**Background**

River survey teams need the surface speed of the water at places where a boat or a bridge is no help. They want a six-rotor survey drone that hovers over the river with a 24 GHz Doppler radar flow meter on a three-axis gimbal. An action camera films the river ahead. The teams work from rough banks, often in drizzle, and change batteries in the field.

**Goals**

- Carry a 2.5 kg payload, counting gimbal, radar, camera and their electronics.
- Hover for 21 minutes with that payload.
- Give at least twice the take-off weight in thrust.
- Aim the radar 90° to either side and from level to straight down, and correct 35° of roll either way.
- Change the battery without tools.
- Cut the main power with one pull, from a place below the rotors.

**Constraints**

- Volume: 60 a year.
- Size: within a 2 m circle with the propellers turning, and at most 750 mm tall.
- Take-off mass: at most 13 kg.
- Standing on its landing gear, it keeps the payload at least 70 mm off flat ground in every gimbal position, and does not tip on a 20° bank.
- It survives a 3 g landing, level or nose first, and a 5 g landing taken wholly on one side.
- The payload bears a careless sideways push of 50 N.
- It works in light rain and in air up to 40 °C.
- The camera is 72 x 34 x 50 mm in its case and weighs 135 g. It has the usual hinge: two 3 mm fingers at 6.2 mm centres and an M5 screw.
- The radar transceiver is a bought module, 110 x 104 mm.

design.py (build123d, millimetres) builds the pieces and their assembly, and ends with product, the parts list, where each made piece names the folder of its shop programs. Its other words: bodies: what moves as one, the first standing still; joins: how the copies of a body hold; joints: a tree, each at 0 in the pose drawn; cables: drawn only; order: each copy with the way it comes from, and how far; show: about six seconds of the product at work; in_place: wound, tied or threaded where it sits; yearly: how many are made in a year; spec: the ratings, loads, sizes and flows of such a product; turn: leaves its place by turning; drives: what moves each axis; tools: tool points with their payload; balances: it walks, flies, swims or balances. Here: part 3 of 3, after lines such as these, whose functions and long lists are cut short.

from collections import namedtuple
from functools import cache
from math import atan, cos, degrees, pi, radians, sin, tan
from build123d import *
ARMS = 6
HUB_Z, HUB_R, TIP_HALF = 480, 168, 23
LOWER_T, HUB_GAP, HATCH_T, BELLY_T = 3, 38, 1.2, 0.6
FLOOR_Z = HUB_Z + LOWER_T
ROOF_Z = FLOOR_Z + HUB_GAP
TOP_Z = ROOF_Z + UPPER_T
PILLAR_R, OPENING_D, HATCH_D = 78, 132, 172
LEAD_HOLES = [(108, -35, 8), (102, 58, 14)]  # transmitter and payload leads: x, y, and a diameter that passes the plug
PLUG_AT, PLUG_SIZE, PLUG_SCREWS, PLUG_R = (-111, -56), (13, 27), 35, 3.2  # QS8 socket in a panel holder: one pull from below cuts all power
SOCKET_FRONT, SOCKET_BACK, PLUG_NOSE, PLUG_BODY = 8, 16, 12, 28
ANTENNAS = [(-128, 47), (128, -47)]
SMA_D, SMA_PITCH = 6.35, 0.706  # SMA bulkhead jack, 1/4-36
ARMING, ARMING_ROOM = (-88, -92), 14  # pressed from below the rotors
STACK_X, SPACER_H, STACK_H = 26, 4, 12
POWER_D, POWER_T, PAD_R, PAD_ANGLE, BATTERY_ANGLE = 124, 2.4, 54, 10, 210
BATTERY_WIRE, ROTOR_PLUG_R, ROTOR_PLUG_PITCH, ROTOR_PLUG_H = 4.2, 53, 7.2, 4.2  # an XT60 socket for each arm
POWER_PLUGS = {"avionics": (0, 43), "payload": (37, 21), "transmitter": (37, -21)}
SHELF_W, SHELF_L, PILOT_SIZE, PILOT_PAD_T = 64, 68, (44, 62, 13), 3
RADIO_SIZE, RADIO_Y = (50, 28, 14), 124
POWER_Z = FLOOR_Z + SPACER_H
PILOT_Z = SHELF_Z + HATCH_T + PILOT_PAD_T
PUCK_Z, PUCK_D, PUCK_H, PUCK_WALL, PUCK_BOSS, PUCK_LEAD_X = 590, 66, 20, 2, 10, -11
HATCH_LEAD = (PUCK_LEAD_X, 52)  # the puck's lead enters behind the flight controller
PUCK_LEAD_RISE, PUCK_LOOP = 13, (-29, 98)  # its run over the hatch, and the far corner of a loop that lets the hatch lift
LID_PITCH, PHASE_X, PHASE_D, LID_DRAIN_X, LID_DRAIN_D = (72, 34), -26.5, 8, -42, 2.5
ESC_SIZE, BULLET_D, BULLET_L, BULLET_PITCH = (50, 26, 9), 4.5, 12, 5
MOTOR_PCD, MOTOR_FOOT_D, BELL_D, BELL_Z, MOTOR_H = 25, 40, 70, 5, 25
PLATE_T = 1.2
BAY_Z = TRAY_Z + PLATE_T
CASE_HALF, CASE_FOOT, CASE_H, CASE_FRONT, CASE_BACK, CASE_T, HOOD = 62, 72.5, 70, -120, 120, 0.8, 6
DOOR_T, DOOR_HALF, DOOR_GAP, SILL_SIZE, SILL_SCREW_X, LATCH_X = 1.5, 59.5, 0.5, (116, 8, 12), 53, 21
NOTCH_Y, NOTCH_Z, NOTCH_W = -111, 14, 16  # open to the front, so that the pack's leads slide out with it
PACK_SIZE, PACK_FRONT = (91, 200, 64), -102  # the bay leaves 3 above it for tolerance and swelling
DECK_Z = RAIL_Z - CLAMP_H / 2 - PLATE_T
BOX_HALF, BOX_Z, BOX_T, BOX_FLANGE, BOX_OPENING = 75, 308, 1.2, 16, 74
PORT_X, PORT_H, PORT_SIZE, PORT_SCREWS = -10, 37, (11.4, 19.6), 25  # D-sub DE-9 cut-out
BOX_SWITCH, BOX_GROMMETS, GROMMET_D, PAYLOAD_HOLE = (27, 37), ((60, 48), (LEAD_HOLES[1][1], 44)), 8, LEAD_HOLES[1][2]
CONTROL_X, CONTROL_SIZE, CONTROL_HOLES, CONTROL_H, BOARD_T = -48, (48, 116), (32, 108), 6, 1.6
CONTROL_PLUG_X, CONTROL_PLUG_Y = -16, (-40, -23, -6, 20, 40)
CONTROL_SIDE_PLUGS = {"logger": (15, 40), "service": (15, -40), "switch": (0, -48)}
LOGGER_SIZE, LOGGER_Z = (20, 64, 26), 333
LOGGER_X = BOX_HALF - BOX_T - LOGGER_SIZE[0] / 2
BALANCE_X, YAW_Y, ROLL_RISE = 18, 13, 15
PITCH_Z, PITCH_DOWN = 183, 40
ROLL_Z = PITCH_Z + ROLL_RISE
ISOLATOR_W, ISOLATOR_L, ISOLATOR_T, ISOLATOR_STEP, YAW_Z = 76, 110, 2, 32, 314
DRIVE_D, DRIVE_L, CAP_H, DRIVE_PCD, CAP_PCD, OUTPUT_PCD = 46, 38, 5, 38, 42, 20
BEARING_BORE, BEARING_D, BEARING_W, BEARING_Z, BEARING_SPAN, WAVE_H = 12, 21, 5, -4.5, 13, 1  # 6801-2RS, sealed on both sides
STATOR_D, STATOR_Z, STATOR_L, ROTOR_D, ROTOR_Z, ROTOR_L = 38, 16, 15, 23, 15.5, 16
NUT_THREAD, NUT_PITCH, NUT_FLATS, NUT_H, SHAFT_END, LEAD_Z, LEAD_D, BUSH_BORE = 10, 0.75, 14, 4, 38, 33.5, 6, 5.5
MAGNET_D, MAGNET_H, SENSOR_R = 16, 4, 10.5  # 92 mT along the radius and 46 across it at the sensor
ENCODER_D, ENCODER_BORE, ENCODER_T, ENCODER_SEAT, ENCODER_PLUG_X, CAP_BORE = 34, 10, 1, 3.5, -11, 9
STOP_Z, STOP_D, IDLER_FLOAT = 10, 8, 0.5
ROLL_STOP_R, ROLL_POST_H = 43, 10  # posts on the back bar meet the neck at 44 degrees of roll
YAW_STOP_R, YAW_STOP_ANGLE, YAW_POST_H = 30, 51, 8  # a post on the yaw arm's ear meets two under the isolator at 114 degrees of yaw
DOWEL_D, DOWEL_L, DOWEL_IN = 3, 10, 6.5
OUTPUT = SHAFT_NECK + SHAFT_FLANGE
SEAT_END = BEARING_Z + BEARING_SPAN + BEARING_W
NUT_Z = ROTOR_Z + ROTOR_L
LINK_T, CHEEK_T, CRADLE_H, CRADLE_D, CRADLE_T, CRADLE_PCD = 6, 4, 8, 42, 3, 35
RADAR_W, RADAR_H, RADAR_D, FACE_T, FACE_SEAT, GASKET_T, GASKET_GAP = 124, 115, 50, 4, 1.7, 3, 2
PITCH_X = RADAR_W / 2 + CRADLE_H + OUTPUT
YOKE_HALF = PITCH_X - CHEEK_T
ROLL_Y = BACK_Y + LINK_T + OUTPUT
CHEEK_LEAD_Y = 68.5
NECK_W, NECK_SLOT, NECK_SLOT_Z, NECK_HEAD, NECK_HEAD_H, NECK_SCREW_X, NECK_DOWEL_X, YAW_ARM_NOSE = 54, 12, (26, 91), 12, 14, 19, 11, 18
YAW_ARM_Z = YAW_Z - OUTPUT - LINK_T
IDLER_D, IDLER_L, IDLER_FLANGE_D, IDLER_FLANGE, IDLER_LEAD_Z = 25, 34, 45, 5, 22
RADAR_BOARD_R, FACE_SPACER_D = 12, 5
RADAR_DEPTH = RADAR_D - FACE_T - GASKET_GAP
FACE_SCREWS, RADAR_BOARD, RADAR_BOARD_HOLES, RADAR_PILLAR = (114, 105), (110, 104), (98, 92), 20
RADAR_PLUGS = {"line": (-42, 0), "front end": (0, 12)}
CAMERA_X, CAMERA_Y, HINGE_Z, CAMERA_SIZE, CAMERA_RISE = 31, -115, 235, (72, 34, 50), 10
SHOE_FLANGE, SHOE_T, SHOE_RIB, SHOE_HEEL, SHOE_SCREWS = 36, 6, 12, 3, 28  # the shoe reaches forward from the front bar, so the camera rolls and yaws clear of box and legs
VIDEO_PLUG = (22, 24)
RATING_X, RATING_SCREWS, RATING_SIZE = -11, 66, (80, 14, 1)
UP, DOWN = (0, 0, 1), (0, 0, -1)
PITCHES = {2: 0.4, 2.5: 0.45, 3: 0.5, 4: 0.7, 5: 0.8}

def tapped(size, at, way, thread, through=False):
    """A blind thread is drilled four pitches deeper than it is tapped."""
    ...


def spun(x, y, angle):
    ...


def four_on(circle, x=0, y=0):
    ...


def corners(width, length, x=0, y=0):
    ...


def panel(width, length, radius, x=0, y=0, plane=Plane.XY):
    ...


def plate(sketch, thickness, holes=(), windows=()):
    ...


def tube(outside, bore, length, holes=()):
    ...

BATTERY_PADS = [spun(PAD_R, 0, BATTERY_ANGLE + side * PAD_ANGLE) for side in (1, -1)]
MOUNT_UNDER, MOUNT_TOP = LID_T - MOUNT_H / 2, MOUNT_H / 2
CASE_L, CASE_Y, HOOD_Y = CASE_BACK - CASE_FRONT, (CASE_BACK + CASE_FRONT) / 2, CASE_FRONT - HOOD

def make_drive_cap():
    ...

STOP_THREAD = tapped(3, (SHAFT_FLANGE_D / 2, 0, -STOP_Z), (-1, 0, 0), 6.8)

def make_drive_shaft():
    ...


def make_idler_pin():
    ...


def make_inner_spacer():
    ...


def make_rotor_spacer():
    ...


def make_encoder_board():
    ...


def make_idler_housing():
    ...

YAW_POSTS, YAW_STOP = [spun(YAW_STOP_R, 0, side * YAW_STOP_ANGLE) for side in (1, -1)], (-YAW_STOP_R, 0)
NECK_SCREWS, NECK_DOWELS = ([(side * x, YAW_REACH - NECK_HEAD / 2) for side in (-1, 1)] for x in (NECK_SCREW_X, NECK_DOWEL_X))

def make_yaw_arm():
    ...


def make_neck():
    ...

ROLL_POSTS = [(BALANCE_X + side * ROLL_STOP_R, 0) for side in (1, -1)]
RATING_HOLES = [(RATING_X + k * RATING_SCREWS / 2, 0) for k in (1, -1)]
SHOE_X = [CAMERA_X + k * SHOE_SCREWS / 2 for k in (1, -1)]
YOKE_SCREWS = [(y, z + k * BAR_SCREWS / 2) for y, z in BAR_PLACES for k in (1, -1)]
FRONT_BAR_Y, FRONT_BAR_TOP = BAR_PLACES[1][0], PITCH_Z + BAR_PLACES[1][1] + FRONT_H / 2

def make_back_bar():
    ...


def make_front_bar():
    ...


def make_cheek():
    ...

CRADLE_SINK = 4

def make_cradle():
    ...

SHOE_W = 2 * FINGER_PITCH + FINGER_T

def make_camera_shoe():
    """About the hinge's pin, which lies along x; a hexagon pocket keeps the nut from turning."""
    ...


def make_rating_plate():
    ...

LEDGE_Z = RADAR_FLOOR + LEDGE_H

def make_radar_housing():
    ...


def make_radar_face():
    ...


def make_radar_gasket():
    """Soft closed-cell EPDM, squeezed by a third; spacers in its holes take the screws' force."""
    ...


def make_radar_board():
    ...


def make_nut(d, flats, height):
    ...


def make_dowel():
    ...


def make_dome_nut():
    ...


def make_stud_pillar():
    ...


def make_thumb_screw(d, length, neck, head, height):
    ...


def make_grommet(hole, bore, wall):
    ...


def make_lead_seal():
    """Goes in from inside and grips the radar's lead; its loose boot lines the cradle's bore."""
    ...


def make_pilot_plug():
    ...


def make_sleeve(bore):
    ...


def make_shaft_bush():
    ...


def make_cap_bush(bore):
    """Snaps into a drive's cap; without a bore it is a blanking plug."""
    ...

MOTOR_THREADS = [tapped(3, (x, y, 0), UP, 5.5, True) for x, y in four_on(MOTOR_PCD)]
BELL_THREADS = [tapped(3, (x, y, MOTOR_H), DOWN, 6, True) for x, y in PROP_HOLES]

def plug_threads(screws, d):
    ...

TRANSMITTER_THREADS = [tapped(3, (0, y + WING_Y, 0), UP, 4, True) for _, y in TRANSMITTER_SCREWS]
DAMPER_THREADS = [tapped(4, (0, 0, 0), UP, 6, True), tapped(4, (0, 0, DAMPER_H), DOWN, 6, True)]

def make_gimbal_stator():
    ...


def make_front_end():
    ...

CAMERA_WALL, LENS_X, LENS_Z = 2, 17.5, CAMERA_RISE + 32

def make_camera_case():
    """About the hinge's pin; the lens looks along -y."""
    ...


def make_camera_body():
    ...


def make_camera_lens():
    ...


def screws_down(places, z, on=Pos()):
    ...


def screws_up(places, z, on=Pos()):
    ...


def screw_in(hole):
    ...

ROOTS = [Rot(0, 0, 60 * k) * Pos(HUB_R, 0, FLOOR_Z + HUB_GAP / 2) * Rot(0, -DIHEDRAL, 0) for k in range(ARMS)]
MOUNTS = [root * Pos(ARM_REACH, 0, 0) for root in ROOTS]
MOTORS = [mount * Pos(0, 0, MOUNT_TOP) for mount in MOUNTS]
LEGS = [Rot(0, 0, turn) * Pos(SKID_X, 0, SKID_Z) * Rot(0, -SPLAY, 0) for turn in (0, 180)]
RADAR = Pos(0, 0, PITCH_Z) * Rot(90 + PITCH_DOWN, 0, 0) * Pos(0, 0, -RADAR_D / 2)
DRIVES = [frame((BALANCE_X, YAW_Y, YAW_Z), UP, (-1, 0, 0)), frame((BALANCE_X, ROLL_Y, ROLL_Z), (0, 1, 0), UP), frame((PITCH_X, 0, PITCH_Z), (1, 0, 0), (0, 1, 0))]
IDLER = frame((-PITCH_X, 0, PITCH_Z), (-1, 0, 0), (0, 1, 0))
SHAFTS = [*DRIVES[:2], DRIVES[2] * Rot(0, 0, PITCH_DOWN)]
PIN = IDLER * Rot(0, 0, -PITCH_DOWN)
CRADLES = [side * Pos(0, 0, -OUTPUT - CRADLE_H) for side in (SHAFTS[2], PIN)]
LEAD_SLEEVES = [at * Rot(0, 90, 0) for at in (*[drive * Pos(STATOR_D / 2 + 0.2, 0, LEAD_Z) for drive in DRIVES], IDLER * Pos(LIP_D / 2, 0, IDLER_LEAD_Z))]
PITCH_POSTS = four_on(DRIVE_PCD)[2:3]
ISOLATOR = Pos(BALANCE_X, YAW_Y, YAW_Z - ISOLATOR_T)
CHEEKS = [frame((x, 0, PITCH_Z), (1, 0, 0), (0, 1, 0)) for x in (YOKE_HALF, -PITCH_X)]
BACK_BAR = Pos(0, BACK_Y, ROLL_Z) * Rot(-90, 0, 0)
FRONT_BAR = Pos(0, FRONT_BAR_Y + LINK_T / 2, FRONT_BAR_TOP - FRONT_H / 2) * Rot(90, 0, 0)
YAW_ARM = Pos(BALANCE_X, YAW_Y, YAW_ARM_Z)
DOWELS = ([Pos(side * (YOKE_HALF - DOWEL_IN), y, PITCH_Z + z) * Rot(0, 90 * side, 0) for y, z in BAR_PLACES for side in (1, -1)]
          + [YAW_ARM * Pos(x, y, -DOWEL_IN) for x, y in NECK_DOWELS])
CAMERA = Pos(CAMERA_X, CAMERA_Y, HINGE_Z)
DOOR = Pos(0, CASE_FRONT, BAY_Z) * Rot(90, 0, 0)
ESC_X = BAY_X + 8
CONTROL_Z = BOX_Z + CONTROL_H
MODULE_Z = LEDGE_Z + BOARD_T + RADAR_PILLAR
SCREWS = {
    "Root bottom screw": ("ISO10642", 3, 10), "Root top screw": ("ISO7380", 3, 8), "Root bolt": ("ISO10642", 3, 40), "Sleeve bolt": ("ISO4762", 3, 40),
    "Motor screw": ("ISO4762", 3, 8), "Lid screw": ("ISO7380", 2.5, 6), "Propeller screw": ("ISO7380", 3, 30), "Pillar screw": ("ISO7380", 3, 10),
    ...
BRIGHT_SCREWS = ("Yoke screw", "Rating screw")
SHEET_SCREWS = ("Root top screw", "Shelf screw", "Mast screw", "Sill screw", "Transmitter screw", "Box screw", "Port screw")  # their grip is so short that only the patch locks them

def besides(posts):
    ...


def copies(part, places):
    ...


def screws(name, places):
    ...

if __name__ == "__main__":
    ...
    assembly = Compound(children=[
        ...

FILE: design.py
        *copies(make_inner_spacer(), [drive * Pos(0, 0, BEARING_Z + BEARING_W) for drive in DRIVES]),  # Inner spacer
        *copies(make_gimbal_stator(), [drive * Pos(0, 0, STATOR_Z) for drive in DRIVES]),  # Gimbal stator
        *copies(make_drive_shaft(), SHAFTS),  # Drive shaft
        *copies(make_rotor_spacer(), [drive * Pos(0, 0, SEAT_END) for drive in DRIVES]),  # Rotor spacer
        *copies(tube(ROTOR_D, BEARING_BORE + 0.02, ROTOR_L), [drive * Pos(0, 0, ROTOR_Z) for drive in DRIVES]),  # Gimbal rotor
        *copies(make_nut(NUT_THREAD, NUT_FLATS, NUT_H), [drive * Pos(0, 0, NUT_Z) for drive in DRIVES]),  # Shaft nut
        *copies(tube(MAGNET_D, NUT_THREAD + 0.2, MAGNET_H), [drive * Pos(0, 0, NUT_Z + NUT_H) for drive in DRIVES]),  # Encoder magnet
        *copies(make_encoder_board(), [drive * Pos(0, 0, DRIVE_L + ENCODER_SEAT) * Rot(180, 0, 0) for drive in DRIVES]),  # Encoder board
        *copies(make_drive_cap(), [drive * Pos(0, 0, DRIVE_L) for drive in DRIVES]),  # Drive cap
        *screws("Cap screw", [at for drive in DRIVES for at in screws_down(four_on(CAP_PCD), DRIVE_L + CAP_H, drive)]),  # Cap screw
        *copies(make_cap_bush(BUSH_BORE), [drive * Pos(0, 0, DRIVE_L + CAP_H) for drive in DRIVES[:2]]),  # Cap bush
        DRIVES[2] * Pos(0, 0, DRIVE_L + CAP_H) * make_cap_bush(0),  # Blanking plug-1
        *screws("Drive screw", screws_up(four_on(DRIVE_PCD), -ISOLATOR_T, DRIVES[0]) + screws_up(besides(PITCH_POSTS), -CHEEK_T, DRIVES[2])),  # Drive screw
        *copies(tube(STOP_D, 3.2, YAW_POST_H), screws_down(YAW_POSTS, -YAW_POST_H, ISOLATOR) + screws_down([YAW_STOP], LINK_T, YAW_ARM)),  # Yaw post
        *copies(make_nut(3, 5.5, 4), screws_down(YAW_POSTS, ISOLATOR_T, ISOLATOR)),  # Yaw nut
        *copies(tube(STOP_D, 3.2, STOP_Z - CHEEK_T), screws_down(PITCH_POSTS, -STOP_Z, DRIVES[2])),  # Pitch post
        *copies(tube(STOP_D, 3.2, ROLL_POST_H), screws_down(ROLL_POSTS, LINK_T, BACK_BAR)),  # Roll post
        *screws("Post screw", screws_up(YAW_POSTS, -YAW_POST_H, ISOLATOR) + screws_up(PITCH_POSTS, -STOP_Z, DRIVES[2]) + screws_down(ROLL_POSTS, LINK_T + ROLL_POST_H, BACK_BAR)
                 + screws_down([YAW_STOP], LINK_T + YAW_POST_H, YAW_ARM)),  # Post screw
        *screws("Stop screw", [SHAFTS[2] * screw_in(STOP_THREAD)]),  # Stop screw
        *screws("Roll drive screw", screws_up(four_on(DRIVE_PCD), -LINK_T, DRIVES[1])),  # Roll drive screw
        *screws("Flange screw", [at for drive in DRIVES[:2] for at in screws_up(four_on(OUTPUT_PCD), -OUTPUT - LINK_T, drive)]),  # Flange screw
        YAW_ARM * make_yaw_arm(),  # Yaw arm-1
        *copies(make_shaft_bush(), [drive * Pos(0, 0, -OUTPUT - LINK_T) for drive in DRIVES[:2]]),  # Shaft bush
        Pos(BALANCE_X, ROLL_Y, ROLL_Z) * Rot(90, 0, 0) * make_neck(),  # Neck-1
        *screws("Neck screw", screws_down(NECK_SCREWS, LINK_T, YAW_ARM)),  # Neck screw
        *copies(make_dowel(), DOWELS),  # Dowel
        BACK_BAR * make_back_bar(),  # Back bar-1
        FRONT_BAR * make_front_bar(),  # Front bar-1
        FRONT_BAR * Pos(0, 0, LINK_T) * make_rating_plate(),  # Rating plate-1
        *screws("Rating screw", screws_down(RATING_HOLES, LINK_T + RATING_SIZE[2], FRONT_BAR)),  # Rating screw
        *copies(make_cheek(), CHEEKS),  # Cheek
        *copies(make_grommet(GROMMET_D, 5, CHEEK_T), [cheek * Pos(CHEEK_LEAD_Y, ROLL_RISE, 0) for cheek in CHEEKS]),  # Cheek grommet
        *screws("Yoke screw", [Pos(side * PITCH_X, y, PITCH_Z + z) * Rot(0, 90 * side, 0) for side in (1, -1) for y, z in YOKE_SCREWS]),  # Yoke screw
        IDLER * make_idler_housing(),  # Idler housing-1
        *copies(make_sleeve(2.2), LEAD_SLEEVES),  # Lead sleeve
        *screws("Idler screw", screws_up(four_on(DRIVE_PCD), -CHEEK_T, IDLER)),  # Idler screw
        PIN * make_idler_pin(),  # Idler pin-1
        *copies(make_cradle(), CRADLES),  # Cradle
        *screws("Cradle screw", [at for cradle in CRADLES for at in screws_up(four_on(OUTPUT_PCD), CRADLE_SINK, cradle)]),  # Cradle screw
        *screws("Radar screw", [at for cradle in CRADLES for at in screws_down(four_on(CRADLE_PCD), CRADLE_T, cradle)]),  # Radar screw
        RADAR * make_radar_housing(),  # Radar housing-1
        Pos(-RADAR_W / 2, 0, PITCH_Z) * Rot(0, 90, 0) * make_lead_seal(),  # Radar grommet-1
        Pos(RADAR_W / 2, 0, PITCH_Z) * Rot(0, -90, 0) * make_pilot_plug(),  # Radar plug-1
        RADAR * Pos(0, 0, LEDGE_Z) * make_radar_board(),  # Radar board-1
        *copies(make_stud_pillar(), screws_down(corners(*RADAR_BOARD_HOLES), LEDGE_Z + BOARD_T, RADAR)),  # Radar pillar
        RADAR * Pos(0, 0, MODULE_Z) * make_front_end(),  # Radar front end-1
        *screws("Front end screw", screws_down(corners(*RADAR_BOARD_HOLES), MODULE_Z + 2, RADAR)),  # Front end screw
        RADAR * Pos(0, 0, RADAR_DEPTH) * make_radar_gasket(),  # Radar gasket-1
        *copies(tube(FACE_SPACER_D, 3.2, GASKET_GAP), screws_down(corners(*FACE_SCREWS), RADAR_DEPTH, RADAR)),  # Face spacer
        RADAR * Pos(0, 0, RADAR_D - FACE_T) * make_radar_face(),  # Radar face-1
        *screws("Face screw", screws_down(corners(*FACE_SCREWS), RADAR_D - FACE_SEAT, RADAR)),  # Face screw
        CAMERA * make_camera_shoe(),  # Camera shoe-1
        *screws("Shoe screw", screws_down([(x, FRONT_BAR_Y) for x in SHOE_X], FRONT_BAR_TOP + SHOE_T)),  # Shoe screw
        CAMERA * make_camera_case(),  # Camera case-1
        CAMERA * make_camera_body(),  # Camera-1
        CAMERA * Pos(LENS_X, -CAMERA_SIZE[1] / 2, LENS_Z) * Rot(90, 0, 0) * make_camera_lens(),  # Camera lens-1
        CAMERA * Pos(-19, -CAMERA_SIZE[1] / 2, LENS_Z + 1) * Rot(90, 0, 0) * plate(panel(19, 22, 1.5), 0.8),  # Camera display-1
        CAMERA * Pos(-SHOE_W / 2, 0, 0) * Rot(0, -90, 0) * make_thumb_screw(5, 20, 16, 16, 10),  # Camera screw-1
        CAMERA * Pos(SHOE_W / 2, 0, 0) * Rot(0, 90, 0) * make_dome_nut(),  # Camera nut-1
    ])

# ================================================================ the product
ALLOY, SHEET = "aluminium 6061-T6", "aluminium 5052-H32"
BLACK, GREY, BRIGHT, RED = "#17181a anodised", "#3c4044 anodised", "aluminium", "#c4203c plastic"
OUTRUNNER = "brushless outrunner motor 6010, 300 rpm/V, 22.2 V 35 A"
TORQUE_MOTOR = "frameless torque motor 38 x 16, 12 to 24 V, 6.8 ohm, 0.16 N m at 0.9 A, 0.3 N m at 1.65 A peak"
ACTION_CAMERA = "action camera with a video outlet and its own cell, in its case"
LATCH = "stainless quarter-turn fastener: wing stud, retainer and knurled press-in receptacle"


def made(folder, material, finish):
    return {"folder": folder, "material": material, "finish": finish}


def bought(name, finish, grams, threads=(), **more):
    listed = [{"male": False, "d": h.d, "pitch": PITCHES[h.d], "from": h.at, "to": Vector(h.at) + Vector(h.way) * h.thread} for h in threads]
    return {"bought": name, "finish": finish, "grams": grams, **({"threads": listed} if listed else {}), **more}


def stud(d, pitch, length):
    return {"male": True, "d": d, "pitch": pitch, "from": [0, 0, 0], "to": [0, 0, length]}


def ids(name, count, first=1):
    return [f"{name}-{k}" for k in range(first, first + count)]


def share(name, count, k):
    """The copies that belong to the k-th of several equal units, from 1."""
    return ids(name, count, (k - 1) * count + 1)


def point(place, x=0, y=0, z=0):
    return (place * Pos(x, y, z)).position


def way(place, x=0, y=0, z=0):
    return point(place, x, y, z) - point(place)


def put(names, side=UP, travel=40):
    return {"put": [names] if isinstance(names, str) else names, "from": side, "travel": travel}


def group(name, first, *steps):
    return {"group": name, "steps": [{"put": [first] if isinstance(first, str) else first}, *steps]}


def propeller(k):
    return f"{'Right' if k % 2 else 'Left'} propeller-{(k + 1) // 2}"


def drive_fixed(k):
    return [f"{name}-{k}" for name in ("Drive housing", "Bearing spacer", "Wave washer", "Gimbal stator", "Lead sleeve", "Encoder board", "Drive cap")] + share("Outer ring", 2, k) + share("Cap screw", 4, k)


def drive_turning(k):
    return [f"{name}-{k}" for name in ("Drive shaft", "Inner spacer", "Rotor spacer", "Gimbal rotor", "Shaft nut", "Encoder magnet")] + share("Inner ring", 2, k)


def arm_steps(k):
    along, side, up = (way(ROOTS[k - 1], *axis) for axis in ((1, 0, 0), (0, 1, 0), UP))
    return [group(f"lid {k}", f"Mount lid-{k}", put(f"Speed controller-{k}", up)),
            group(f"arm {k}", f"Arm root-{k}", put(f"Arm tube-{k}", along, 90), put(f"Root bolt-{k}", side, 50), put(f"Motor mount-{k}", along, 50),
                  put(f"Phase grommet-{k}", up), put([f"Motor {part}-{k}" for part in ("base", "bearings", "stator", "bell")], up), put(share("Motor screw", 4, k), -up),
                  put(f"@lid {k}", -up), put(share("Lid screw", 4, k), -up), put(share("Sleeve bolt", 2, k), up, 50), put(share("Sleeve nut", 2, k), -up)),
            put(f"@arm {k}", UP, 60)]


def propeller_steps(k):
    up = way(ROOTS[k - 1], z=1)
    return [put(f"Propeller adapter-{k}", up), put(propeller(k), up), put(f"Propeller cap-{k}", up), put(share("Propeller screw", 2, k), up)]


def leg_steps(k):
    out, side, up = (way(LEGS[k - 1], *axis) for axis in ((1, 0, 0), (0, 1, 0), UP))
    return [group(f"leg {k}", f"Leg tube-{k}", put(f"Leg collar-{k}", up, 60), put(f"Tee-{k}", -up), put(f"Pinch screw-{k}", -side),
                  put(f"Skid-{k}", side, 300), put(f"Skid bolt-{k}", out), put(f"Front pad-{k}", (0, -1, 0), 60), put(f"Rear pad-{k}", (0, 1, 0), 60)),
            put(f"@leg {k}", -up), put(f"Leg bolt-{k}", -side, 55)]


def bearing(k):
    return [f"Outer ring-{k}", f"Inner ring-{k}"]


def housing_steps(k, link, *fittings):
    back = way(DRIVES[k - 1], z=1)
    return [put(bearing(2 * k - 1), back, 55), put([f"Bearing spacer-{k}", f"Inner spacer-{k}"], back, 50), put(f"Wave washer-{k}", back), put(bearing(2 * k), back), put(f"Gimbal stator-{k}", back),
            put(f"Lead sleeve-{k}", way(DRIVES[k - 1], x=1), 15), put(link, -back), *[put(names, -back) for names in fittings]]


def rotor_steps(k):
    back = way(DRIVES[k - 1], z=1)
    return [put(f"{name}-{k}", back) for name in ("Rotor spacer", "Gimbal rotor", "Shaft nut", "Encoder magnet")] + [put(f"@cap {k}", back), put(share("Cap screw", 4, k), back)]


def cable(d, finish, *stops):
    """A cable through corner points, bent to three diameters; a name among them gives the body that carries those after it."""
    body, points = "frame", []
    for stop in stops:
        if isinstance(stop, str):
            body = stop
        else:
            points.append((body, Vector(stop)))
    through = [[points[0][0], points[0][1], (points[1][1] - points[0][1]).normalized()]]
    for (_, a), (body, b), (_, c) in zip(points, points[1:], points[2:]):
        before, after = (b - a).normalized(), (c - b).normalized()
        lead = max(3.1 * d * tan(radians(before.get_angle(after)) / 2), 0.5)
        for at, heading in ((b - before * lead, before), (b + after * lead, after)):
            if (at - through[-1][1]).dot(heading) > 0.3:
                through.append([body, at, heading])
    if (points[-1][1] - through[-1][1]).length > 0.3:
        through.append([points[-1][0], points[-1][1], (points[-1][1] - points[-2][1]).normalized()])
    return {"d": d, "finish": finish, "through": through}


def arm_cables(k):
    root, mount, turn, top = ROOTS[k], MOUNTS[k], Rot(0, 0, 60 * k), POWER_Z + POWER_T
    end, leads = ESC_X - ESC_SIZE[0] / 2, []

    def run(d, y, z):
        """Over the root's cross bolt, beside the sleeve's bolts, and through the mount's passage."""
        wide = 4.2 if y >= 0 else -4.2
        return [point(root, -40, wide * 1.4, 5 + z), point(root, 20, wide * 1.4, 5 + z), point(mount, -120, wide, z), point(mount, -57, wide, z), point(mount, -50, y, z), point(mount, -43, y, z)]

    for side, colour in ((1, "red rubber"), (-1, "black rubber")):
        y = side * ROTOR_PLUG_PITCH / 2
        leads.append(cable(3.5, colour, point(turn, POWER_D / 2 - 1, y, top + ROTOR_PLUG_H), point(turn, 100, y, top + ROTOR_PLUG_H), *run(3.5, y, -0.5), point(mount, end, y, -3.5)))
    x, y = spun(1, 0, 60 * k)
    start = Vector(PILOT_SIZE[0] / 2 * (1 if x > 0 else -1), 20 * y, PILOT_Z + 8)
    leads.append(cable(1.5, "white plastic", start, start + Vector(10 if x > 0 else -10, 0, 0), point(turn, 70, 0, PILOT_Z + 8), *run(1.5, 2.4, 3.6), point(mount, end, 0, -1.5)))
    z = MOUNT_UNDER + ESC_SIZE[2] + BULLET_D / 2 - 0.3
    for side in (-1, 0, 1):
        x, y = PHASE_X + (0.65 if side else -1.3), 1.15 * side
        leads.append(cable(2.2, "black rubber", point(mount, ESC_X + ESC_SIZE[0] / 2 - 1 - BULLET_L, side * BULLET_PITCH, z), point(mount, 0, side * 2 * BULLET_PITCH, z),
                           point(mount, -14, 2 * y, z), point(mount, x, y, z), point(mount, x, y, MOUNT_TOP + 6)))
    return leads


def battery_cables(side, colour):
    """The pack's lead loops outside to the plug; the socket's tail is soldered to the power board on the bench."""
    x, y, z, pad = PLUG_AT[0], PLUG_AT[1] - 6 * side, BAY_Z + NOTCH_Z + 3 * side, BATTERY_PADS[side < 0]
    tail, high = FLOOR_Z - SOCKET_FRONT - PLUG_BODY, ROOF_Z - 5
    loop = cable(5, "black rubber", (-18, PACK_FRONT, z), (-36, NOTCH_Y, z), (-80, NOTCH_Y, z), (x + 3, -90, z), (x, y, tail - 32 + 3 * side), (x, y, tail))
    return [loop, cable(5, colour, (x, y, FLOOR_Z + SOCKET_BACK), (x, y, high), (*spun(PILLAR_R, 7.5 * side, BATTERY_ANGLE), high), (*pad, high), (*pad, POWER_Z + POWER_T))]


def control_plug(k, rise=0):
    return (CONTROL_X + CONTROL_PLUG_X, CONTROL_PLUG_Y[k], CONTROL_Z + BOARD_T + rise)


def down_to(plug, height):
    x, y = CONTROL_SIDE_PLUGS[plug]
    return [(CONTROL_X + x, y, height), (CONTROL_X + x, y, CONTROL_Z + BOARD_T)]


OVER_YAW = DECK_Z - 4


def from_the_board(k):
    return [control_plug(k), control_plug(k, 28), (-22, (CONTROL_PLUG_Y[k] + 2 * YAW_Y) / 3, OVER_YAW)]


def down_the_neck(dx, dy):
    """Loose through the yaw shaft, under the yaw arm and out through the neck's slot."""
    x, y, under = BALANCE_X + dx, YAW_Y + dy, YAW_ARM_Z - 9 + dy
    slot_x, slot_z = BALANCE_X + 2 * dx, ROLL_Z + NECK_SLOT_Z[1] - 7 + dy
    return [(x, y, OVER_YAW), (x, y, YAW_Z + 10), "neck", (x, y, under), (slot_x, 50, under), (slot_x, 72, slot_z), (slot_x, ROLL_Y + 14, slot_z)]


def through_the_roll_shaft(dx, dz):
    """A hanging loop behind the drive gives slack, and sheds water."""
    x, z, back = BALANCE_X + dx, ROLL_Z + dz, ROLL_Y + DRIVE_L + CAP_H + 9
    loop = [(x + dx, back + 16 + dz, ROLL_Z + 50), (x + dx, back + 16 + dz, z - 24), (x, back, z - 24), (x, back, z)]
    return [*loop, (x, ROLL_Y + 20, z), "yoke", (x, CHEEK_LEAD_Y, z)]


TRANSMITTER_TOP = DECK_Z + PLATE_T + 11


def from_the_transmitter(dx):
    """Over the rail, down ahead of the battery case and beside its door, and in at the box's front."""
    x, z, ahead = BOX_GROMMETS[0][0] + dx, BOX_Z + BOX_GROMMETS[0][1], HOOD_Y - 10
    return [(130, -88 + 2 * dx, TRANSMITTER_TOP), (120, -92 + 2 * dx, 393), (CASE_FOOT + dx, ahead + 2 * dx, 393), (CASE_FOOT + dx, ahead + 2 * dx, z), (x, -96, z), (x, -60, z)]


def hub_cables():
    top, high, half = POWER_Z + POWER_T, PILOT_Z + 6, PILOT_SIZE[1] / 2
    (tx, ty, _), (px, py, _) = LEAD_HOLES
    avionics, payload, video = (POWER_PLUGS[name] for name in ("avionics", "payload", "transmitter"))
    box_z, radio_z = BOX_Z + BOX_GROMMETS[1][1], FLOOR_Z + 7
    logger_y, logger_z = LOGGER_SIZE[1] / 2, LOGGER_Z + LOGGER_SIZE[2] / 2
    (loop_x, loop_y), over_hatch = PUCK_LOOP, TOP_Z + PUCK_LEAD_RISE
    leads = [
        cable(3, "black rubber", (*avionics, top), (*avionics, high), (0, half, high)),
        cable(2.5, "black rubber", (-18, half, high), (-18, 46, high), (loop_x, 76, high), (loop_x, loop_y, high), (PUCK_LEAD_X, loop_y, high), (*HATCH_LEAD, high),
              (*HATCH_LEAD, over_hatch), (PUCK_LEAD_X, 0, over_hatch), (PUCK_LEAD_X, 0, PUCK_Z + 9), (-5, 0, PUCK_Z + 9)),
        cable(1.5, "black rubber", (-14, -half, high), (-14, -58, high), (*ARMING, high), (*ARMING, FLOOR_Z + 19)),
        cable(4, "black rubber", (*payload, top), (*payload, 513), (80, 28, 513), (px, py, 513), (px, py, box_z), (45, py, box_z), control_plug(4, box_z - CONTROL_Z - BOARD_T), control_plug(4)),
        cable(2, "white plastic", (*video, top), (*video, 513), (80, -26, 513), (tx, ty, 513), (tx, ty, 455), (tx, -55, 415), (124, -78, TRANSMITTER_TOP + 14), (124, -80, TRANSMITTER_TOP)),
        cable(2.5, "white plastic", *from_the_transmitter(0.8), (LOGGER_X, -44, logger_z), (LOGGER_X, -logger_y, logger_z)),
        cable(2.5, "black rubber", (LOGGER_X, logger_y, logger_z), (LOGGER_X, 46, logger_z), *down_to("logger", logger_z)),
        cable(2.5, "black rubber", (PORT_X, BOX_T + 9 - BOX_HALF, BOX_Z + PORT_H), (PORT_X, -52, BOX_Z + PORT_H), *down_to("service", BOX_Z + PORT_H - 3)),
        cable(2, "red rubber", (BOX_SWITCH[0], BOX_T + 19 - BOX_HALF, BOX_Z + BOX_SWITCH[1]), (BOX_SWITCH[0], -36, BOX_Z + BOX_SWITCH[1]), *down_to("switch", 338))]
    for side, (x, y) in zip((1, -1), ANTENNAS):
        leads.append(cable(3, "black rubber", (12, side * half, high), (12, side * 60, high), (12, side * 92, radio_z), (12, side * (RADIO_Y - RADIO_SIZE[1] / 2), radio_z)))
        leads.append(cable(1.8, "black rubber", (-side * RADIO_SIZE[0] / 2, side * RADIO_Y, radio_z), (-side * 38, side * RADIO_Y, radio_z), (-side * 62, side * 92, radio_z), (x, y + side * 20, 500), (x, y, 500), (x, y, HUB_Z + 9)))
    return leads


def gimbal_cables():
    """Loose strands of fine PTFE wire, which twist without a jacket to strain."""
    outside, side = DRIVE_D / 2 + 14, PITCH_X + 12
    yaw, roll, pitch = ([point(drive, r, 0, LEAD_Z) for r in (outside, STATOR_D / 2 - 2)] for drive in DRIVES)
    video_x, video_z, cheek = CAMERA_X + VIDEO_PLUG[0], HINGE_Z + VIDEO_PLUG[1], YOKE_HALF - 1.5
    slack = [(*spun(STATOR_D / 2 - 3.5, 0, angle), LEAD_Z + 2.5) for angle in range(150, 0, -30)]
    return [
        cable(2.5, "black rubber", control_plug(2), control_plug(2, yaw[0].Z - CONTROL_Z - BOARD_T), *yaw),  # this one crosses no joint, and has a jacket
        cable(2, "black rubber", *from_the_board(0), *down_the_neck(-0.8, -0.8), *roll),
        cable(2, "black rubber", *from_the_board(1), *down_the_neck(0.8, 0.8), *through_the_roll_shaft(0.8, -0.8), (side, CHEEK_LEAD_Y, ROLL_Z - 0.8), *pitch),
        cable(1.5, "black rubber", *from_the_board(3), *down_the_neck(-1.1, 1.1), *through_the_roll_shaft(-1.2, 0), (-side, CHEEK_LEAD_Y, ROLL_Z),
              point(IDLER, outside, 0, IDLER_LEAD_Z), point(IDLER, 0, 0, IDLER_LEAD_Z),
              "radar", point(RADAR, *RADAR_PLUGS["line"], RADAR_D / 2), point(RADAR, *RADAR_PLUGS["line"], LEDGE_Z + BOARD_T)),
        cable(1.1, "white plastic", *from_the_transmitter(-1.3), (45, -30, OVER_YAW), *down_the_neck(1.1, -1.1), *through_the_roll_shaft(0.8, 1.2), (cheek - 10, CHEEK_LEAD_Y, ROLL_Z + 1.2),
              (cheek, 58, ROLL_Z + 12), (cheek, 10, FRONT_BAR_TOP - 3), (cheek, FRONT_BAR_Y + 8, FRONT_BAR_TOP + 2), (cheek - 6, FRONT_BAR_Y - 8, FRONT_BAR_TOP + 2),
              (video_x, CAMERA_Y + 40, video_z), (video_x, CAMERA_Y + CAMERA_SIZE[1] / 2 + 6, video_z)),
        *[cable(1, "white plastic", body, point(drive, ENCODER_PLUG_X - 3.5, 0, DRIVE_L + ENCODER_SEAT - ENCODER_T), *[point(drive, *at) for at in slack], point(drive, STATOR_D / 2 - 2.5, 0, LEAD_Z))
          for body, drive in zip(("frame", "neck", "yoke"), DRIVES)],
        cable(1.5, "white plastic", "radar", point(RADAR, *RADAR_PLUGS["front end"], LEDGE_Z + BOARD_T), point(RADAR, *RADAR_PLUGS["front end"], MODULE_Z - 5))]


ROTORS = [f"rotor {k}" for k in range(1, ARMS + 1)]
AXES = ["yaw", "roll", "pitch"]
FRONT, BACK, RIGHT, LEFT = (0, -1, 0), (0, 1, 0), (1, 0, 0), (-1, 0, 0)
BEAM = way(RADAR, z=1)


def spin(turns):
    return {name: 360 * turns * (-1) ** k for k, name in enumerate(ROTORS)}


product = {
    "name": "Hexacopter with gimballed radar flow meter",
    "yearly": 60,
    "balances": True,
    "pieces": {
        "Lower plate": made("lower_plate", ALLOY, BLACK), "Upper plate": made("upper_plate", ALLOY, BLACK), "Hatch": made("hatch", ALLOY, BLACK),
        "Hub wall": made("hub_wall", ALLOY, "#2b2e31 anodised"), "Belly plate": made("belly_plate", SHEET, BRIGHT),
        "Hatch gasket": made("hatch_gasket", "foam", "black rubber"), "Leg web": made("leg_web", ALLOY, BLACK),
        "Pilot shelf": made("pilot_shelf", ALLOY, BLACK), "Pilot pad": made("pilot_pad", "foam", "black rubber"),
        "Power board": made("power_board", "FR4", "blue plastic"),
        "Mast foot": made("mast_foot", ALLOY, BLACK), "Mast": made("mast", "aluminium 7075-T6", "#a01c34 anodised"),
        "Puck base": made("puck_base", "PA12", RED), "Puck cap": made("puck_cap", "PA12", RED),
        "Arm root": made("arm_root", ALLOY, GREY), "Arm tube": made("arm_tube", ALLOY, BLACK),
        "Motor mount": made("motor_mount", ALLOY, "#555b5c anodised"), "Mount lid": made("mount_lid", SHEET, BLACK),
        "Propeller adapter": made("prop_adapter", ALLOY, BLACK), "Propeller cap": made("prop_cap", SHEET, BLACK),
        "Leg bracket": made("leg_bracket", ALLOY, BLACK), "Leg collar": made("leg_collar", ALLOY, BRIGHT), "Leg tube": made("leg_tube", ALLOY, BLACK),
        "Tee": made("tee", ALLOY, BRIGHT), "Skid": made("skid", "aluminium 7075-T6", "#6c706c anodised"),
        "Front pad": made("skid_pad", "foam", "#d0282c plastic"), "Rear pad": made("skid_pad", "foam", "black rubber"),
        "Hanger": made("hanger", ALLOY, GREY), "Rail": made("rail", ALLOY, BLACK),
        "Hanger clamp": made("rail_clamp", ALLOY, BLACK), "Carrier clamp": made("rail_clamp", ALLOY, BLACK),
        "Tray": made("tray", ALLOY, BLACK), "Tray film": made("tray_film", "PET", "black plastic"), "Sill": made("sill", ALLOY, BLACK),
        "Battery case": made("battery_case", SHEET, "#3a403b paint"), "Battery door": made("battery_door", SHEET, "#1c231b paint"),
        "Pack liner": made("pack_liner", "foam", "black rubber"), "Roof pad": made("roof_pad", "foam", "black rubber"), "Door pad": made("door_pad", "foam", "black rubber"),
        "Deck": made("deck", ALLOY, BLACK), "Box": made("box", SHEET, "#222426 paint"), "Gimbal board": made("gimbal_board", "FR4", "green plastic"),
        "Isolator": made("isolator", SHEET, BLACK), "Drive housing": made("drive_housing", ALLOY, BLACK), "Drive cap": made("drive_cap", ALLOY, BLACK),
        "Drive shaft": made("drive_shaft", "aluminium 7075-T6", BLACK), "Idler pin": made("idler_pin", "aluminium 7075-T6", BLACK),
        "Bearing spacer": made("bearing_spacer", ALLOY, BRIGHT), "Inner spacer": made("inner_spacer", ALLOY, BRIGHT), "Rotor spacer": made("rotor_spacer", ALLOY, BRIGHT),
        "Encoder board": made("encoder_board", "FR4", "green plastic"), "Idler housing": made("idler_housing", ALLOY, BLACK),
        "Yaw arm": made("yaw_arm", ALLOY, BLACK), "Neck": made("neck", ALLOY, BLACK), "Back bar": made("back_bar", ALLOY, BLACK),
        "Front bar": made("front_bar", ALLOY, BLACK), "Rating plate": made("rating_plate", SHEET, BLACK), "Cheek": made("cheek", ALLOY, BLACK), "Cradle": made("cradle", ALLOY, BLACK),
        "Camera shoe": made("camera_shoe", "PA12", "black plastic"), "Radar housing": made("radar_housing", ALLOY, BLACK),
        "Radar face": made("radar_face", "PC", "#9a9ca4 plastic"), "Radar gasket": made("radar_gasket", "foam", "black rubber"),
        "Radar board": made("radar_board", "FR4", "green plastic"),

        "Motor base": bought(OUTRUNNER, BLACK, 26, MOTOR_THREADS), "Motor bearings": bought(OUTRUNNER, "steel", 9),
        "Motor stator": bought(OUTRUNNER, "copper", 100), "Motor bell": bought(OUTRUNNER, BLACK, 65, BELL_THREADS),
        "Speed controller": bought("brushless speed controller 6S 40 A, sealed, with bullet sockets and an XT60 lead, on adhesive thermal pad", "black plastic", 30),
        "Right propeller": bought("carbon propeller 21 x 7 in, right-hand", "#2c2e30 plastic", 42),
        "Left propeller": bought("carbon propeller 21 x 7 in, left-hand", "#2c2e30 plastic", 42),
        "Battery": bought("lithium polymer battery 6S 22.2 V 22 Ah 25C with protection board and thermistor", "#30343a plastic", 2550),
        "Pack strap": bought("battery strap 20 wide, nylon webbing with a pull loop", "black rubber", 9, material="fabric"),
        "Battery socket": bought("QS8 socket in a panel holder, 110 A and 300 A for a burst", "black plastic", 24, plug_threads(PLUG_SCREWS, 3)),
        "Battery plug": bought("QS8-S anti-spark plug, 110 A and 300 A for a burst", "black plastic", 16),
        "Flight controller": bought("flight controller 5 V 2 W with gyros, accelerometers and barometer", "grey plastic", 55),
        "Receiver": bought("radio control receiver 2.4 GHz 5 V, on adhesive foam", "black plastic", 20),
        "Telemetry radio": bought("telemetry radio 900 MHz 5 V 1 W, on adhesive foam", "grey plastic", 25),
        "Satellite receiver": bought("GNSS receiver with patch antenna and compass, 5 V", "#b8a890 plastic", 22),
        "Telemetry antenna": {**bought("rod antenna 900 MHz with SMA bulkhead jack", "black plastic", 16), "threads": [stud(SMA_D, SMA_PITCH, 9)]},
        "Receiver antenna": {**bought("rod antenna 2.4 GHz with SMA bulkhead jack", "black plastic", 11), "threads": [stud(SMA_D, SMA_PITCH, 9)]},
        "Antenna nut": {**bought("SMA bulkhead nut 1/4-36", "brass", 0.4), "threads": [{**stud(SMA_D, SMA_PITCH, 2), "male": False}]},
        "Transmitter": bought("video and data transmitter 5.8 GHz 12 V 3 W", "#8a8f90 paint", 35, TRANSMITTER_THREADS),
        "Data logger": bought("RS485 data logger 12 V 1 W, on adhesive foam", "grey plastic", 45),
        "Service port": bought("D-sub DE-9 panel socket with threaded flange", "steel", 9, plug_threads(PORT_SCREWS, 3)),
        "Radar front end": bought("24 GHz Doppler radar transceiver with patch arrays, 5 V 0.2 W", "#d8d2b8 plastic", 75),
        "Gimbal stator": bought(TORQUE_MOTOR, "copper", 62), "Gimbal rotor": bought(TORQUE_MOTOR, "steel", 34),
        "Encoder magnet": bought("ring magnet 16 x 10.2 x 4, magnetised across", "steel", 3.6),
        "Damper": bought("silicone vibration mount 15 x 15, 20 N/mm, with steel M4 inserts", "black rubber", 6, DAMPER_THREADS),
        "Camera case": bought(ACTION_CAMERA, "clear", 50), "Camera": bought(ACTION_CAMERA, "#b4b6b4 plastic", 76),
        "Camera lens": bought(ACTION_CAMERA, "black plastic", 8), "Camera display": bought(ACTION_CAMERA, "#26282a plastic", 1),
        "Camera screw": {**bought("action camera thumb screw M5 x 20", "steel", 9), "threads": [stud(5, 0.8, -20)]},
        "Latch stud": bought(LATCH, "steel", 4), "Stud retainer": bought(LATCH, "steel", 0.1), "Receptacle": bought(LATCH, "steel", 2.5),
        "Wave washer": bought("wave washer for a 21 bearing seat, 2 free, 35 N at 1", "steel", 0.3),
        "Shaft nut": {**bought("brass lock nut M10 x 0.75, 14 across flats", "brass", 3), "threads": [{**stud(NUT_THREAD, NUT_PITCH, NUT_H), "male": False}]},
        "Hub pillar": bought("aluminium hexagon standoff M3 x 38", "#a01c34 anodised", 2, [tapped(3, (0, 0, 0), UP, HUB_GAP, True)]),
        "Stack pillar": bought("aluminium hexagon standoff M3 x 12", BRIGHT, 0.7, [tapped(3, (0, 0, 0), UP, STACK_H, True)]),
        "Radar pillar": {**bought("brass hexagon standoff M3 x 20, male and female", "brass", 4),
                         "threads": [stud(3, 0.5, -6), {"male": False, "d": 3, "pitch": 0.5, "from": [0, 0, RADAR_PILLAR], "to": [0, 0, RADAR_PILLAR - 8]}]},
        "Yaw post": bought("aluminium spacer 8 x 3.2 x 8", BLACK, 0.9), "Pitch post": bought("aluminium spacer 8 x 3.2 x 6", BLACK, 0.7),
        "Roll post": bought("aluminium spacer 8 x 3.2 x 10", BLACK, 1.1), "Face spacer": bought("aluminium spacer 5 x 3.2 x 2", BRIGHT, 0.1),
        "Board spacer": bought("nylon spacer 6 x 3.2 x 4", "white plastic", 0.1, material="PA6"),
        "Edge guard": bought("rubber edge trim for 0.8 sheet, 45 long", "black rubber", 0.4, material="rubber"),
        "Hub grommet": bought("slit rubber grommet for an 8 hole in 3.6 plate", "black rubber", 0.4, material="rubber"),
        "Payload grommet": bought("slit rubber grommet for a 14 hole in 3.6 plate", "black rubber", 1.3, material="rubber"),
        "Phase grommet": bought("rubber grommet for an 8 hole in 3 plate", "black rubber", 0.3, material="rubber"),
        "Cheek grommet": bought("slit rubber grommet for an 8 hole in 4 plate", "black rubber", 0.4, material="rubber"),
        "Radar grommet": bought("slit EPDM cable seal with a boot, for a 12 hole and a 1.5 lead", "black rubber", 0.9, material="rubber"),
        "Radar plug": bought("EPDM blanking plug for a 12 hole", "black rubber", 0.6, material="rubber"),
        "Shaft bush": bought("slit nylon cable bush for a 12 hole", "black plastic", 0.4, material="PA6"),
        "Box grommet": bought("slit rubber grommet for an 8 hole in 1.2 sheet", "black rubber", 0.3, material="rubber"),
        "Supply grommet": bought("slit rubber grommet for a 14 hole in 1.2 sheet", "black rubber", 0.9, material="rubber"),
        "Blanking plug": bought("rubber blanking plug for a 9 hole", "black rubber", 0.3, material="rubber"),
        "Lead sleeve": bought("slit neoprene cable sleeve 6 x 2.2 x 7", "black rubber", 0.2, material="rubber"),
        "Hatch sleeve": bought("neoprene cable sleeve 6 x 2.5 x 7", "black rubber", 0.2, material="rubber"),
        "Cap bush": bought("slit rubber cable bush for a 9 hole", "black rubber", 0.2, material="rubber"),
        **{f"{use} switch": {**bought("latching push button M7, 24 V 3 A", "black plastic", 3), "threads": [stud(7, 0.75, 5)]} for use in ("Arming", "Payload")},
        "Switch nut": {**bought("panel nut M7 x 0.75", "steel", 0.6), "threads": [{**stud(7, 0.75, 2), "male": False}]},
        "Outer ring": {"bought": "BEARING 6801"}, "Inner ring": {"bought": "BEARING 6801"},
        "Sleeve nut": {"bought": "ISO10511 M3"}, "Yaw nut": {"bought": "ISO10511 M3"}, "Dowel": {"bought": f"ISO2338 {DOWEL_D}x{DOWEL_L}"},
        "Camera nut": {"bought": "DIN1587 M5"}, "Board post": {"bought": "STANDOFF M3x6"}, "Clinch nut": {"bought": "CLINCH M4"},
        **{name: {"bought": f"{standard} M{d}x{length}" + (" with thread lock patch" if name in SHEET_SCREWS else ""), **({"finish": "steel"} if name in BRIGHT_SCREWS else {})}
           for name, (standard, d, length) in SCREWS.items()},
    },
    "bodies": {
        "frame": ["Lower plate-1"],
        **{name: [f"Motor bell-{k}", f"Propeller adapter-{k}", propeller(k), f"Propeller cap-{k}", *share("Propeller screw", 2, k)] for k, name in enumerate(ROTORS, 1)},
        "neck": ["Yaw arm-1", "Shaft bush-1", "Cap bush-2", "Neck-1", *drive_turning(1), *drive_fixed(2), *ids("Flange screw", 4), *ids("Neck screw", 2), *ids("Roll drive screw", 4),
                 "Yaw post-3", "Post screw-6", *ids("Dowel", 2, 5)],
        "yoke": ["Back bar-1", "Front bar-1", *ids("Cheek", 2), *drive_turning(2), *drive_fixed(3), *ids("Flange screw", 4, 5), *ids("Yoke screw", 8), *ids("Drive screw", 3, 5),
                 "Blanking plug-1", "Shaft bush-2", *ids("Cheek grommet", 2), "Idler housing-1", "Lead sleeve-4", "Outer ring-7", *ids("Idler screw", 4),
                 "Pitch post-1", *ids("Roll post", 2), *ids("Post screw", 3, 3), *ids("Dowel", 4), "Rating plate-1", *ids("Rating screw", 2),
                 "Camera shoe-1", *ids("Shoe screw", 2), "Camera case-1", "Camera-1", "Camera lens-1", "Camera display-1", "Camera screw-1", "Camera nut-1"],
        "radar": ["Radar housing-1", "Radar grommet-1", "Radar plug-1", "Radar face-1", "Radar gasket-1", "Radar board-1", "Radar front end-1", *drive_turning(3), "Idler pin-1", "Inner ring-7", *ids("Cradle", 2),
                  *ids("Cradle screw", 8), *ids("Radar screw", 8), *ids("Radar pillar", 4), *ids("Front end screw", 4), *ids("Face spacer", 4), *ids("Face screw", 4), "Stop screw-1"],
    },
    "joins": [  # glue is epoxy on tubes and shells, retaining compound in the drives, and adhesive tape under electronics, film and foam
        *[[f"Arm tube-{k}", f"{end}-{k}", "glue"] for k in range(1, ARMS + 1) for end in ("Arm root", "Motor mount")],
        *[[f"Speed controller-{k}", f"Mount lid-{k}", "glue"] for k in range(1, ARMS + 1)], *[[wall, "Lower plate-1", "glue"] for wall in ids("Hub wall", ARMS)],
        *[[f"Leg tube-{k}", f"{other}-{k}", how] for k in (1, 2) for other, how in (("Leg collar", "glue"), ("Tee", "clamp"))],
        *[[f"{end} pad-{k}", f"Skid-{k}", "press"] for k in (1, 2) for end in ("Front", "Rear")],
        *[[f"{kind} clamp-{k}", f"Rail-{rail}", "clamp"] for kind in ("Hanger", "Carrier") for k, rail in zip(range(1, 5), (1, 2, 2, 1))],  # tightened to 1.2 N m
        *[[a + "-1", b + "-1", "glue"] for a, b in (
            ("Mast", "Mast foot"), ("Hatch sleeve", "Hatch"), ("Hatch gasket", "Upper plate"), ("Puck base", "Mast"), ("Puck cap", "Puck base"), ("Satellite receiver", "Puck base"), ("Pilot pad", "Pilot shelf"), ("Flight controller", "Pilot pad"),
            ("Receiver", "Lower plate"), ("Telemetry radio", "Lower plate"), ("Data logger", "Box"), ("Pack liner", "Tray"), ("Roof pad", "Battery case"),
            ("Tray film", "Tray"), ("Edge guard", "Battery case"), ("Door pad", "Battery door"))],
        ["Camera lens-1", "Camera-1", "glue"], ["Camera display-1", "Camera-1", "glue"],  # fixed by the camera's maker
        ["Battery plug-1", "Battery socket-1", "press"],  # held by its sprung contacts
        ["Pack liner-2", "Battery case-1", "glue"], ["Blanking plug-1", "Drive cap-3", "snap"], ["Pack strap-1", "Battery-1", "tie"],
        *[[name, "Box-1", "press"] for name in ids("Board post", 4)], *[[name, "Deck-1", "press"] for name in ids("Clinch nut", 8)],
        *[[name, "Sill-1", "press"] for name in ids("Receptacle", 2)],
        *[[dowel, link, "press"] for k, link in enumerate(("Back bar-1", "Front bar-1", "Neck-1"), 1) for dowel in share("Dowel", 2, k)],
        *[[name, f"Drive housing-{k}", "glue"] for k in (1, 2, 3) for name in (f"Outer ring-{2 * k - 1}", f"Bearing spacer-{k}")],
        *[[f"{a}-{k}", f"{b}-{k}", "glue"] for k in (1, 2, 3) for a, b in (
            ("Gimbal stator", "Drive housing"), ("Lead sleeve", "Drive housing"), ("Gimbal rotor", "Drive shaft"), ("Encoder magnet", "Shaft nut"), ("Encoder board", "Drive cap"))],
        *[[ring, f"Drive shaft-{k}", "press"] for k in (1, 2, 3) for ring in share("Inner ring", 2, k)],
        ["Shaft bush-1", "Yaw arm-1", "glue"], ["Shaft bush-2", "Back bar-1", "glue"], *[[f"Radar {seal}-1", "Radar housing-1", "press"] for seal in ("grommet", "plug")],
        *[[f"Cap bush-{k}", f"Drive cap-{k}", "snap"] for k in (1, 2)],
        ["Lead sleeve-4", "Idler housing-1", "glue"], ["Inner ring-7", "Idler pin-1", "press"], ["Camera case-1", "Camera shoe-1", "clamp"],
    ],
    "joints": [
        *[{"name": name, "type": "hinge", "on": "frame", "moves": name, "at": point(motor, z=MOTOR_H / 2), "axis": way(motor, z=1)} for name, motor in zip(ROTORS, MOTORS)],
        {"name": "yaw", "type": "hinge", "on": "frame", "moves": "neck", "at": point(DRIVES[0]), "axis": UP, "range": [-100, 100]},
        {"name": "roll", "type": "hinge", "on": "neck", "moves": "yoke", "at": point(DRIVES[1]), "axis": BACK, "range": [-40, 40]},
        {"name": "pitch", "type": "hinge", "on": "yoke", "moves": "radar", "at": [0, 0, PITCH_Z], "axis": RIGHT, "range": [-40 - PITCH_DOWN, 130 - PITCH_DOWN]},
    ],
    "drives": [
        *[{"joint": name, "by": [f"Motor stator-{k}", f"Motor bell-{k}"], "rated": 0.6, "peak": 1.1, "speed": 28500, "brake": False} for k, name in enumerate(ROTORS, 1)],
        *[{"joint": name, "by": [f"Gimbal stator-{k}", f"Gimbal rotor-{k}"], "rated": 0.16, "peak": 0.3, "speed": 90, "brake": False} for k, name in enumerate(AXES, 1)],
    ],
    # The box, gimbal, radar and camera as drawn are this payload.
    # 11.6 kg with the harness: hover at 3,200 rpm and 0.5 N m; 42 N a rotor at 4,750 rpm and 35 A, 2.2 times the weight.
    "tools": [{"on": "Deck-1", "at": [0, 0, DECK_Z], "payload_kg": 2.5}],
    # 22.2 V from the battery, 54 A in hover and 185 A at full thrust: two thin-wall 8 AWG leads, anti-spark plug under the hub, power board.
    #   Rotor motors 1 to 6: a 40 A speed controller each; a 14 AWG silicone pair on an XT60 plug and a signal lead in the arm, three plugged phase leads to the stator.
    # 5 V 2 A from a short-proof converter on the power board: flight controller, and through it receiver, telemetry radio, satellite receiver and arming switch.
    #   The arming switch and the remote motor cut stop the controllers' signals; one pull on the battery plug cuts everything.
    # 12 V 1 A from a second converter there: the transmitter alone. The camera has its own cell, and a video lead through the roll and yaw shafts.
    # 22.2 V by the payload lead, fused at 4 A: the gimbal board. The three motors at their peak take 55.5 W, 2.5 A.
    #   Yaw, roll and pitch motors: a 2.5 A three-phase driver each, which reports its faults; three phase wires and six for the encoder, on plugs that pass the shafts.
    # 12 V 1 A from the gimbal board's own converter, behind the payload switch: its logic, the data logger and the radar.
    #   Radar and gyro, under 1 W and RS485: four wires through the yaw and roll shafts and the idler pin.
    # The antennas are passive, each on a coaxial lead. Leads of several wires are drawn as one strand
    "cables": [*[lead for k in range(ARMS) for lead in arm_cables(k)], *battery_cables(1, "red rubber"), *battery_cables(-1, "black rubber"), *hub_cables(), *gimbal_cables()],
    "order": [
        {"put": ["Lower plate-1"]},
        put(ids("Board spacer", 4)), put(["Power board-1", "Battery socket-1"]), put(ids("Stack pillar", 4)), put(ids("Stack screw", 4), DOWN),
        *[step for k in range(1, ARMS + 1) for step in arm_steps(k)], put(ids("Root bottom screw", 24), DOWN),
        put("Belly plate-1", DOWN), put(ids("Hub pillar", 6)), put(ids("Pillar screw", 6) + ids("Plug screw", 2), DOWN), put(ids("Hanger", 4), DOWN), put(ids("Hanger screw", 4)),
        put(["Telemetry antenna-1", "Receiver antenna-1"], DOWN), put(ids("Antenna nut", 2)), put(["Hub grommet-1", "Payload grommet-1", "Arming switch-1"]), put("Switch nut-1", DOWN),
        put("Pilot shelf-1"), put(ids("Shelf screw", 4)), put("Pilot pad-1"), put(["Flight controller-1", "Receiver-1", "Telemetry radio-1"]),
        put(ids("Hub wall", 6) + ids("Leg web", 4), UP, 50), put("Upper plate-1"), put(ids("Root top screw", 24)),
        put(ids("Leg bracket", 2), DOWN), put(ids("Bracket screw", 8), UP, 60), put("Hatch gasket-1"),
        group("hatch", "Hatch-1", put("Hatch sleeve-1"), put("Mast foot-1"), put("Mast screw-1", DOWN), put("Mast-1"), put("Puck base-1"), put("Satellite receiver-1"), put("Puck cap-1")),
        put("@hatch"), put(ids("Pillar screw", 6, 7)),
        *leg_steps(1), *leg_steps(2),

        *[group(f"cap {k}", f"Drive cap-{k}", put(f"Encoder board-{k}", way(DRIVES[k - 1], z=-1))) for k in (1, 2, 3)],
        group("yaw drive", "Drive housing-1", *housing_steps(1, "Isolator-1", ids("Drive screw", 4), ids("Yaw post", 2), ids("Post screw", 2)), put(ids("Yaw nut", 2)),
              put("Drive shaft-1", DOWN, 60), *rotor_steps(1),
              put("Cap bush-1"), put(ids("Damper", 4), DOWN), put(ids("Damper screw", 4, 5))),
        group("back bar", "Back bar-1", put("Dowel-1", RIGHT), put("Dowel-2", LEFT), put(ids("Roll post", 2), BACK), put(ids("Post screw", 2, 4), BACK)),
        group("front bar", "Front bar-1", put("Dowel-3", RIGHT), put("Dowel-4", LEFT), put("Rating plate-1", FRONT), put(ids("Rating screw", 2), FRONT),
              put("Camera shoe-1"), put(ids("Shoe screw", 2))),
        group("roll drive", "Drive housing-2", *housing_steps(2, "Neck-1", ids("Roll drive screw", 4)), put("Drive shaft-2", FRONT, 60), *rotor_steps(2),
              put("Cap bush-2", BACK), put("@back bar", FRONT), put(ids("Flange screw", 4, 5), FRONT), put("Shaft bush-2", FRONT),
              put(ids("Dowel", 2, 5)), put("Yaw arm-1"), put(ids("Neck screw", 2)), put("Yaw post-3"), put("Post screw-6"), put("Shaft bush-1", DOWN)),
        group("pitch drive", "Drive housing-3", *housing_steps(3, "Cheek-1", ids("Drive screw", 3, 5), "Pitch post-1", "Post screw-3"), put("Cheek grommet-1", RIGHT)),
        group("idler", "Idler housing-1", put("Lead sleeve-4", BACK, 15), put("Cheek-2", RIGHT), put(ids("Idler screw", 4), RIGHT), put("Cheek grommet-2", LEFT)),
        group("right cradle", "Drive shaft-3", put("Stop screw-1", way(SHAFTS[2], x=1), 20), put("Cradle-1", LEFT), put(ids("Cradle screw", 4), LEFT)),
        group("left cradle", "Idler pin-1", put(bearing(7), LEFT), put("Cradle-2", RIGHT), put(ids("Cradle screw", 4, 5), RIGHT)),
        group("radar", "Radar housing-1", put("Radar board-1", BEAM, 50), {"put": ["Radar grommet-1"], "path": [[13, 0, 0], BEAM * 40]}, {"put": ["Radar plug-1"], "path": [[-8, 0, 0], BEAM * 40]},
              put(ids("Radar pillar", 4), BEAM, 50), put("Radar front end-1", BEAM), put(ids("Front end screw", 4), BEAM),
              put("Radar gasket-1", BEAM), put(ids("Face spacer", 4), BEAM), put("Radar face-1", BEAM), put(ids("Face screw", 4), BEAM),
              put("@right cradle", RIGHT), put(ids("Radar screw", 4), RIGHT), put("@left cradle", LEFT), put(ids("Radar screw", 4, 5), LEFT),
              put("@pitch drive", RIGHT, 60), *rotor_steps(3), put("Blanking plug-1", RIGHT), put("@front bar", LEFT, 10), put(ids("Yoke screw", 2, 3), RIGHT)),
        group("case", "Battery case-1", put(["Pack liner-2", "Roof pad-1"], DOWN, 80), put("Edge guard-1", FRONT, 30)),
        group("sill", "Sill-1", put(ids("Receptacle", 2), BACK)),
        *[group(f"rail {k}", f"Rail-{k}", put(f"Hanger clamp-{back}", BACK, 90), put(f"Carrier clamp-{back}", BACK, 70), put(f"Hanger clamp-{front}", FRONT, 90), put(f"Carrier clamp-{front}", FRONT, 70))
          for k, back, front in ((1, 1, 4), (2, 2, 3))],
        group("carrier", "Deck-1", put(ids("Clinch nut", 4), DOWN), put(ids("Clinch nut", 4, 5)), put("Transmitter-1"), put(ids("Transmitter screw", 2), DOWN), put("@rail 1"), put("@rail 2"),
              put("Tray-1"), put("@sill", FRONT), put(ids("Sill screw", 2)), put("Tray film-1"), put("Pack liner-1"), put("@case", UP, 80), put(ids("Clamp screw", 4, 5), UP, 80)),
        put("@carrier", DOWN, 90), put(ids("Clamp screw", 4), DOWN),
        group("payload", "Box-1", put(ids("Board post", 4), DOWN), put("Gimbal board-1", UP, 60), put(ids("Board screw", 4), UP, 70),
              put("@yaw drive", UP, 80), put(ids("Damper screw", 4), DOWN), {"put": ["Data logger-1"], "path": [[-5, 0, 0], [0, 0, 50]]},
              put("Service port-1", BACK, 15), put(ids("Port screw", 2), FRONT), {"put": ["Payload switch-1"], "path": [[0, 11, 0], [0, 0, 50]]}, put("Switch nut-2", FRONT),
              put("Box grommet-1", FRONT), put("Supply grommet-1", RIGHT),
              put("@roll drive", DOWN), put(ids("Flange screw", 4), DOWN), put("@radar", RIGHT, 200), put(ids("Yoke screw", 2), RIGHT), put("@idler", LEFT), put(ids("Yoke screw", 4, 5), LEFT),
              put(["Camera case-1", "Camera-1", "Camera lens-1", "Camera display-1"], FRONT, 50), put("Camera nut-1", RIGHT), put("Camera screw-1", LEFT)),
        put("@payload", DOWN), put(ids("Box screw", 4), DOWN),
        group("pack", "Battery-1", {"put": ["Pack strap-1"], "in_place": "tied"}), put("@pack", FRONT, 240),
        group("door", "Battery door-1", put("Door pad-1", BACK), put(ids("Latch stud", 2), FRONT), put(ids("Stud retainer", 2), BACK)),
        {"put": ["@door"], "turn": {"at": point(DOOR, 0, CASE_H - CASE_T / 2, DOOR_T / 2), "axis": LEFT, "angle": 12}, "path": [[0, -1.3, -6], [0, -40, 0]]},
        put("Battery plug-1", DOWN, 20),
        *[step for k in range(1, ARMS + 1) for step in propeller_steps(k)],
    ],
    "show": [
        {"move": {**spin(3), "pitch": 20}, "seconds": 1.2, "steady": True},
        {"move": {**spin(7), "yaw": 90, "pitch": 10}, "seconds": 1.4, "steady": True},
        {"move": {**spin(11), "yaw": -45, "roll": 25, "pitch": -40}, "seconds": 1.4, "steady": True},
        {"move": {**spin(15), "yaw": 0, "roll": -25, "pitch": 50}, "seconds": 1.4, "steady": True},
        {"move": {**spin(18), "roll": 0, "pitch": 0}, "seconds": 1, "steady": True},
    ],
    "spec": {
        "grams": 10000,
        "volts": 22.2, "watts": 1200, "run_hours": 0.35,
        "loads": [
            {"on": "Motor base-1", "newtons": 42, "way": way(MOTORS[0], z=1), "at": point(MOTORS[0])},  # full thrust, the same on each arm
            {"on": "Tray-1", "newtons": 75, "way": DOWN, "at": [0, 0, BAY_Z]}, {"on": "Isolator-1", "newtons": 62, "way": DOWN, "at": point(DRIVES[0])},  # a landing at 3 g
            {"on": "Tee-1", "newtons": 169, "way": UP, "at": point(LEGS[0])},  # the same landing, on each leg
            {"on": "Battery door-1", "newtons": 75, "way": FRONT, "at": [0, CASE_FRONT, BAY_Z + 50]}],  # the battery, stopped at 3 g
    },
}
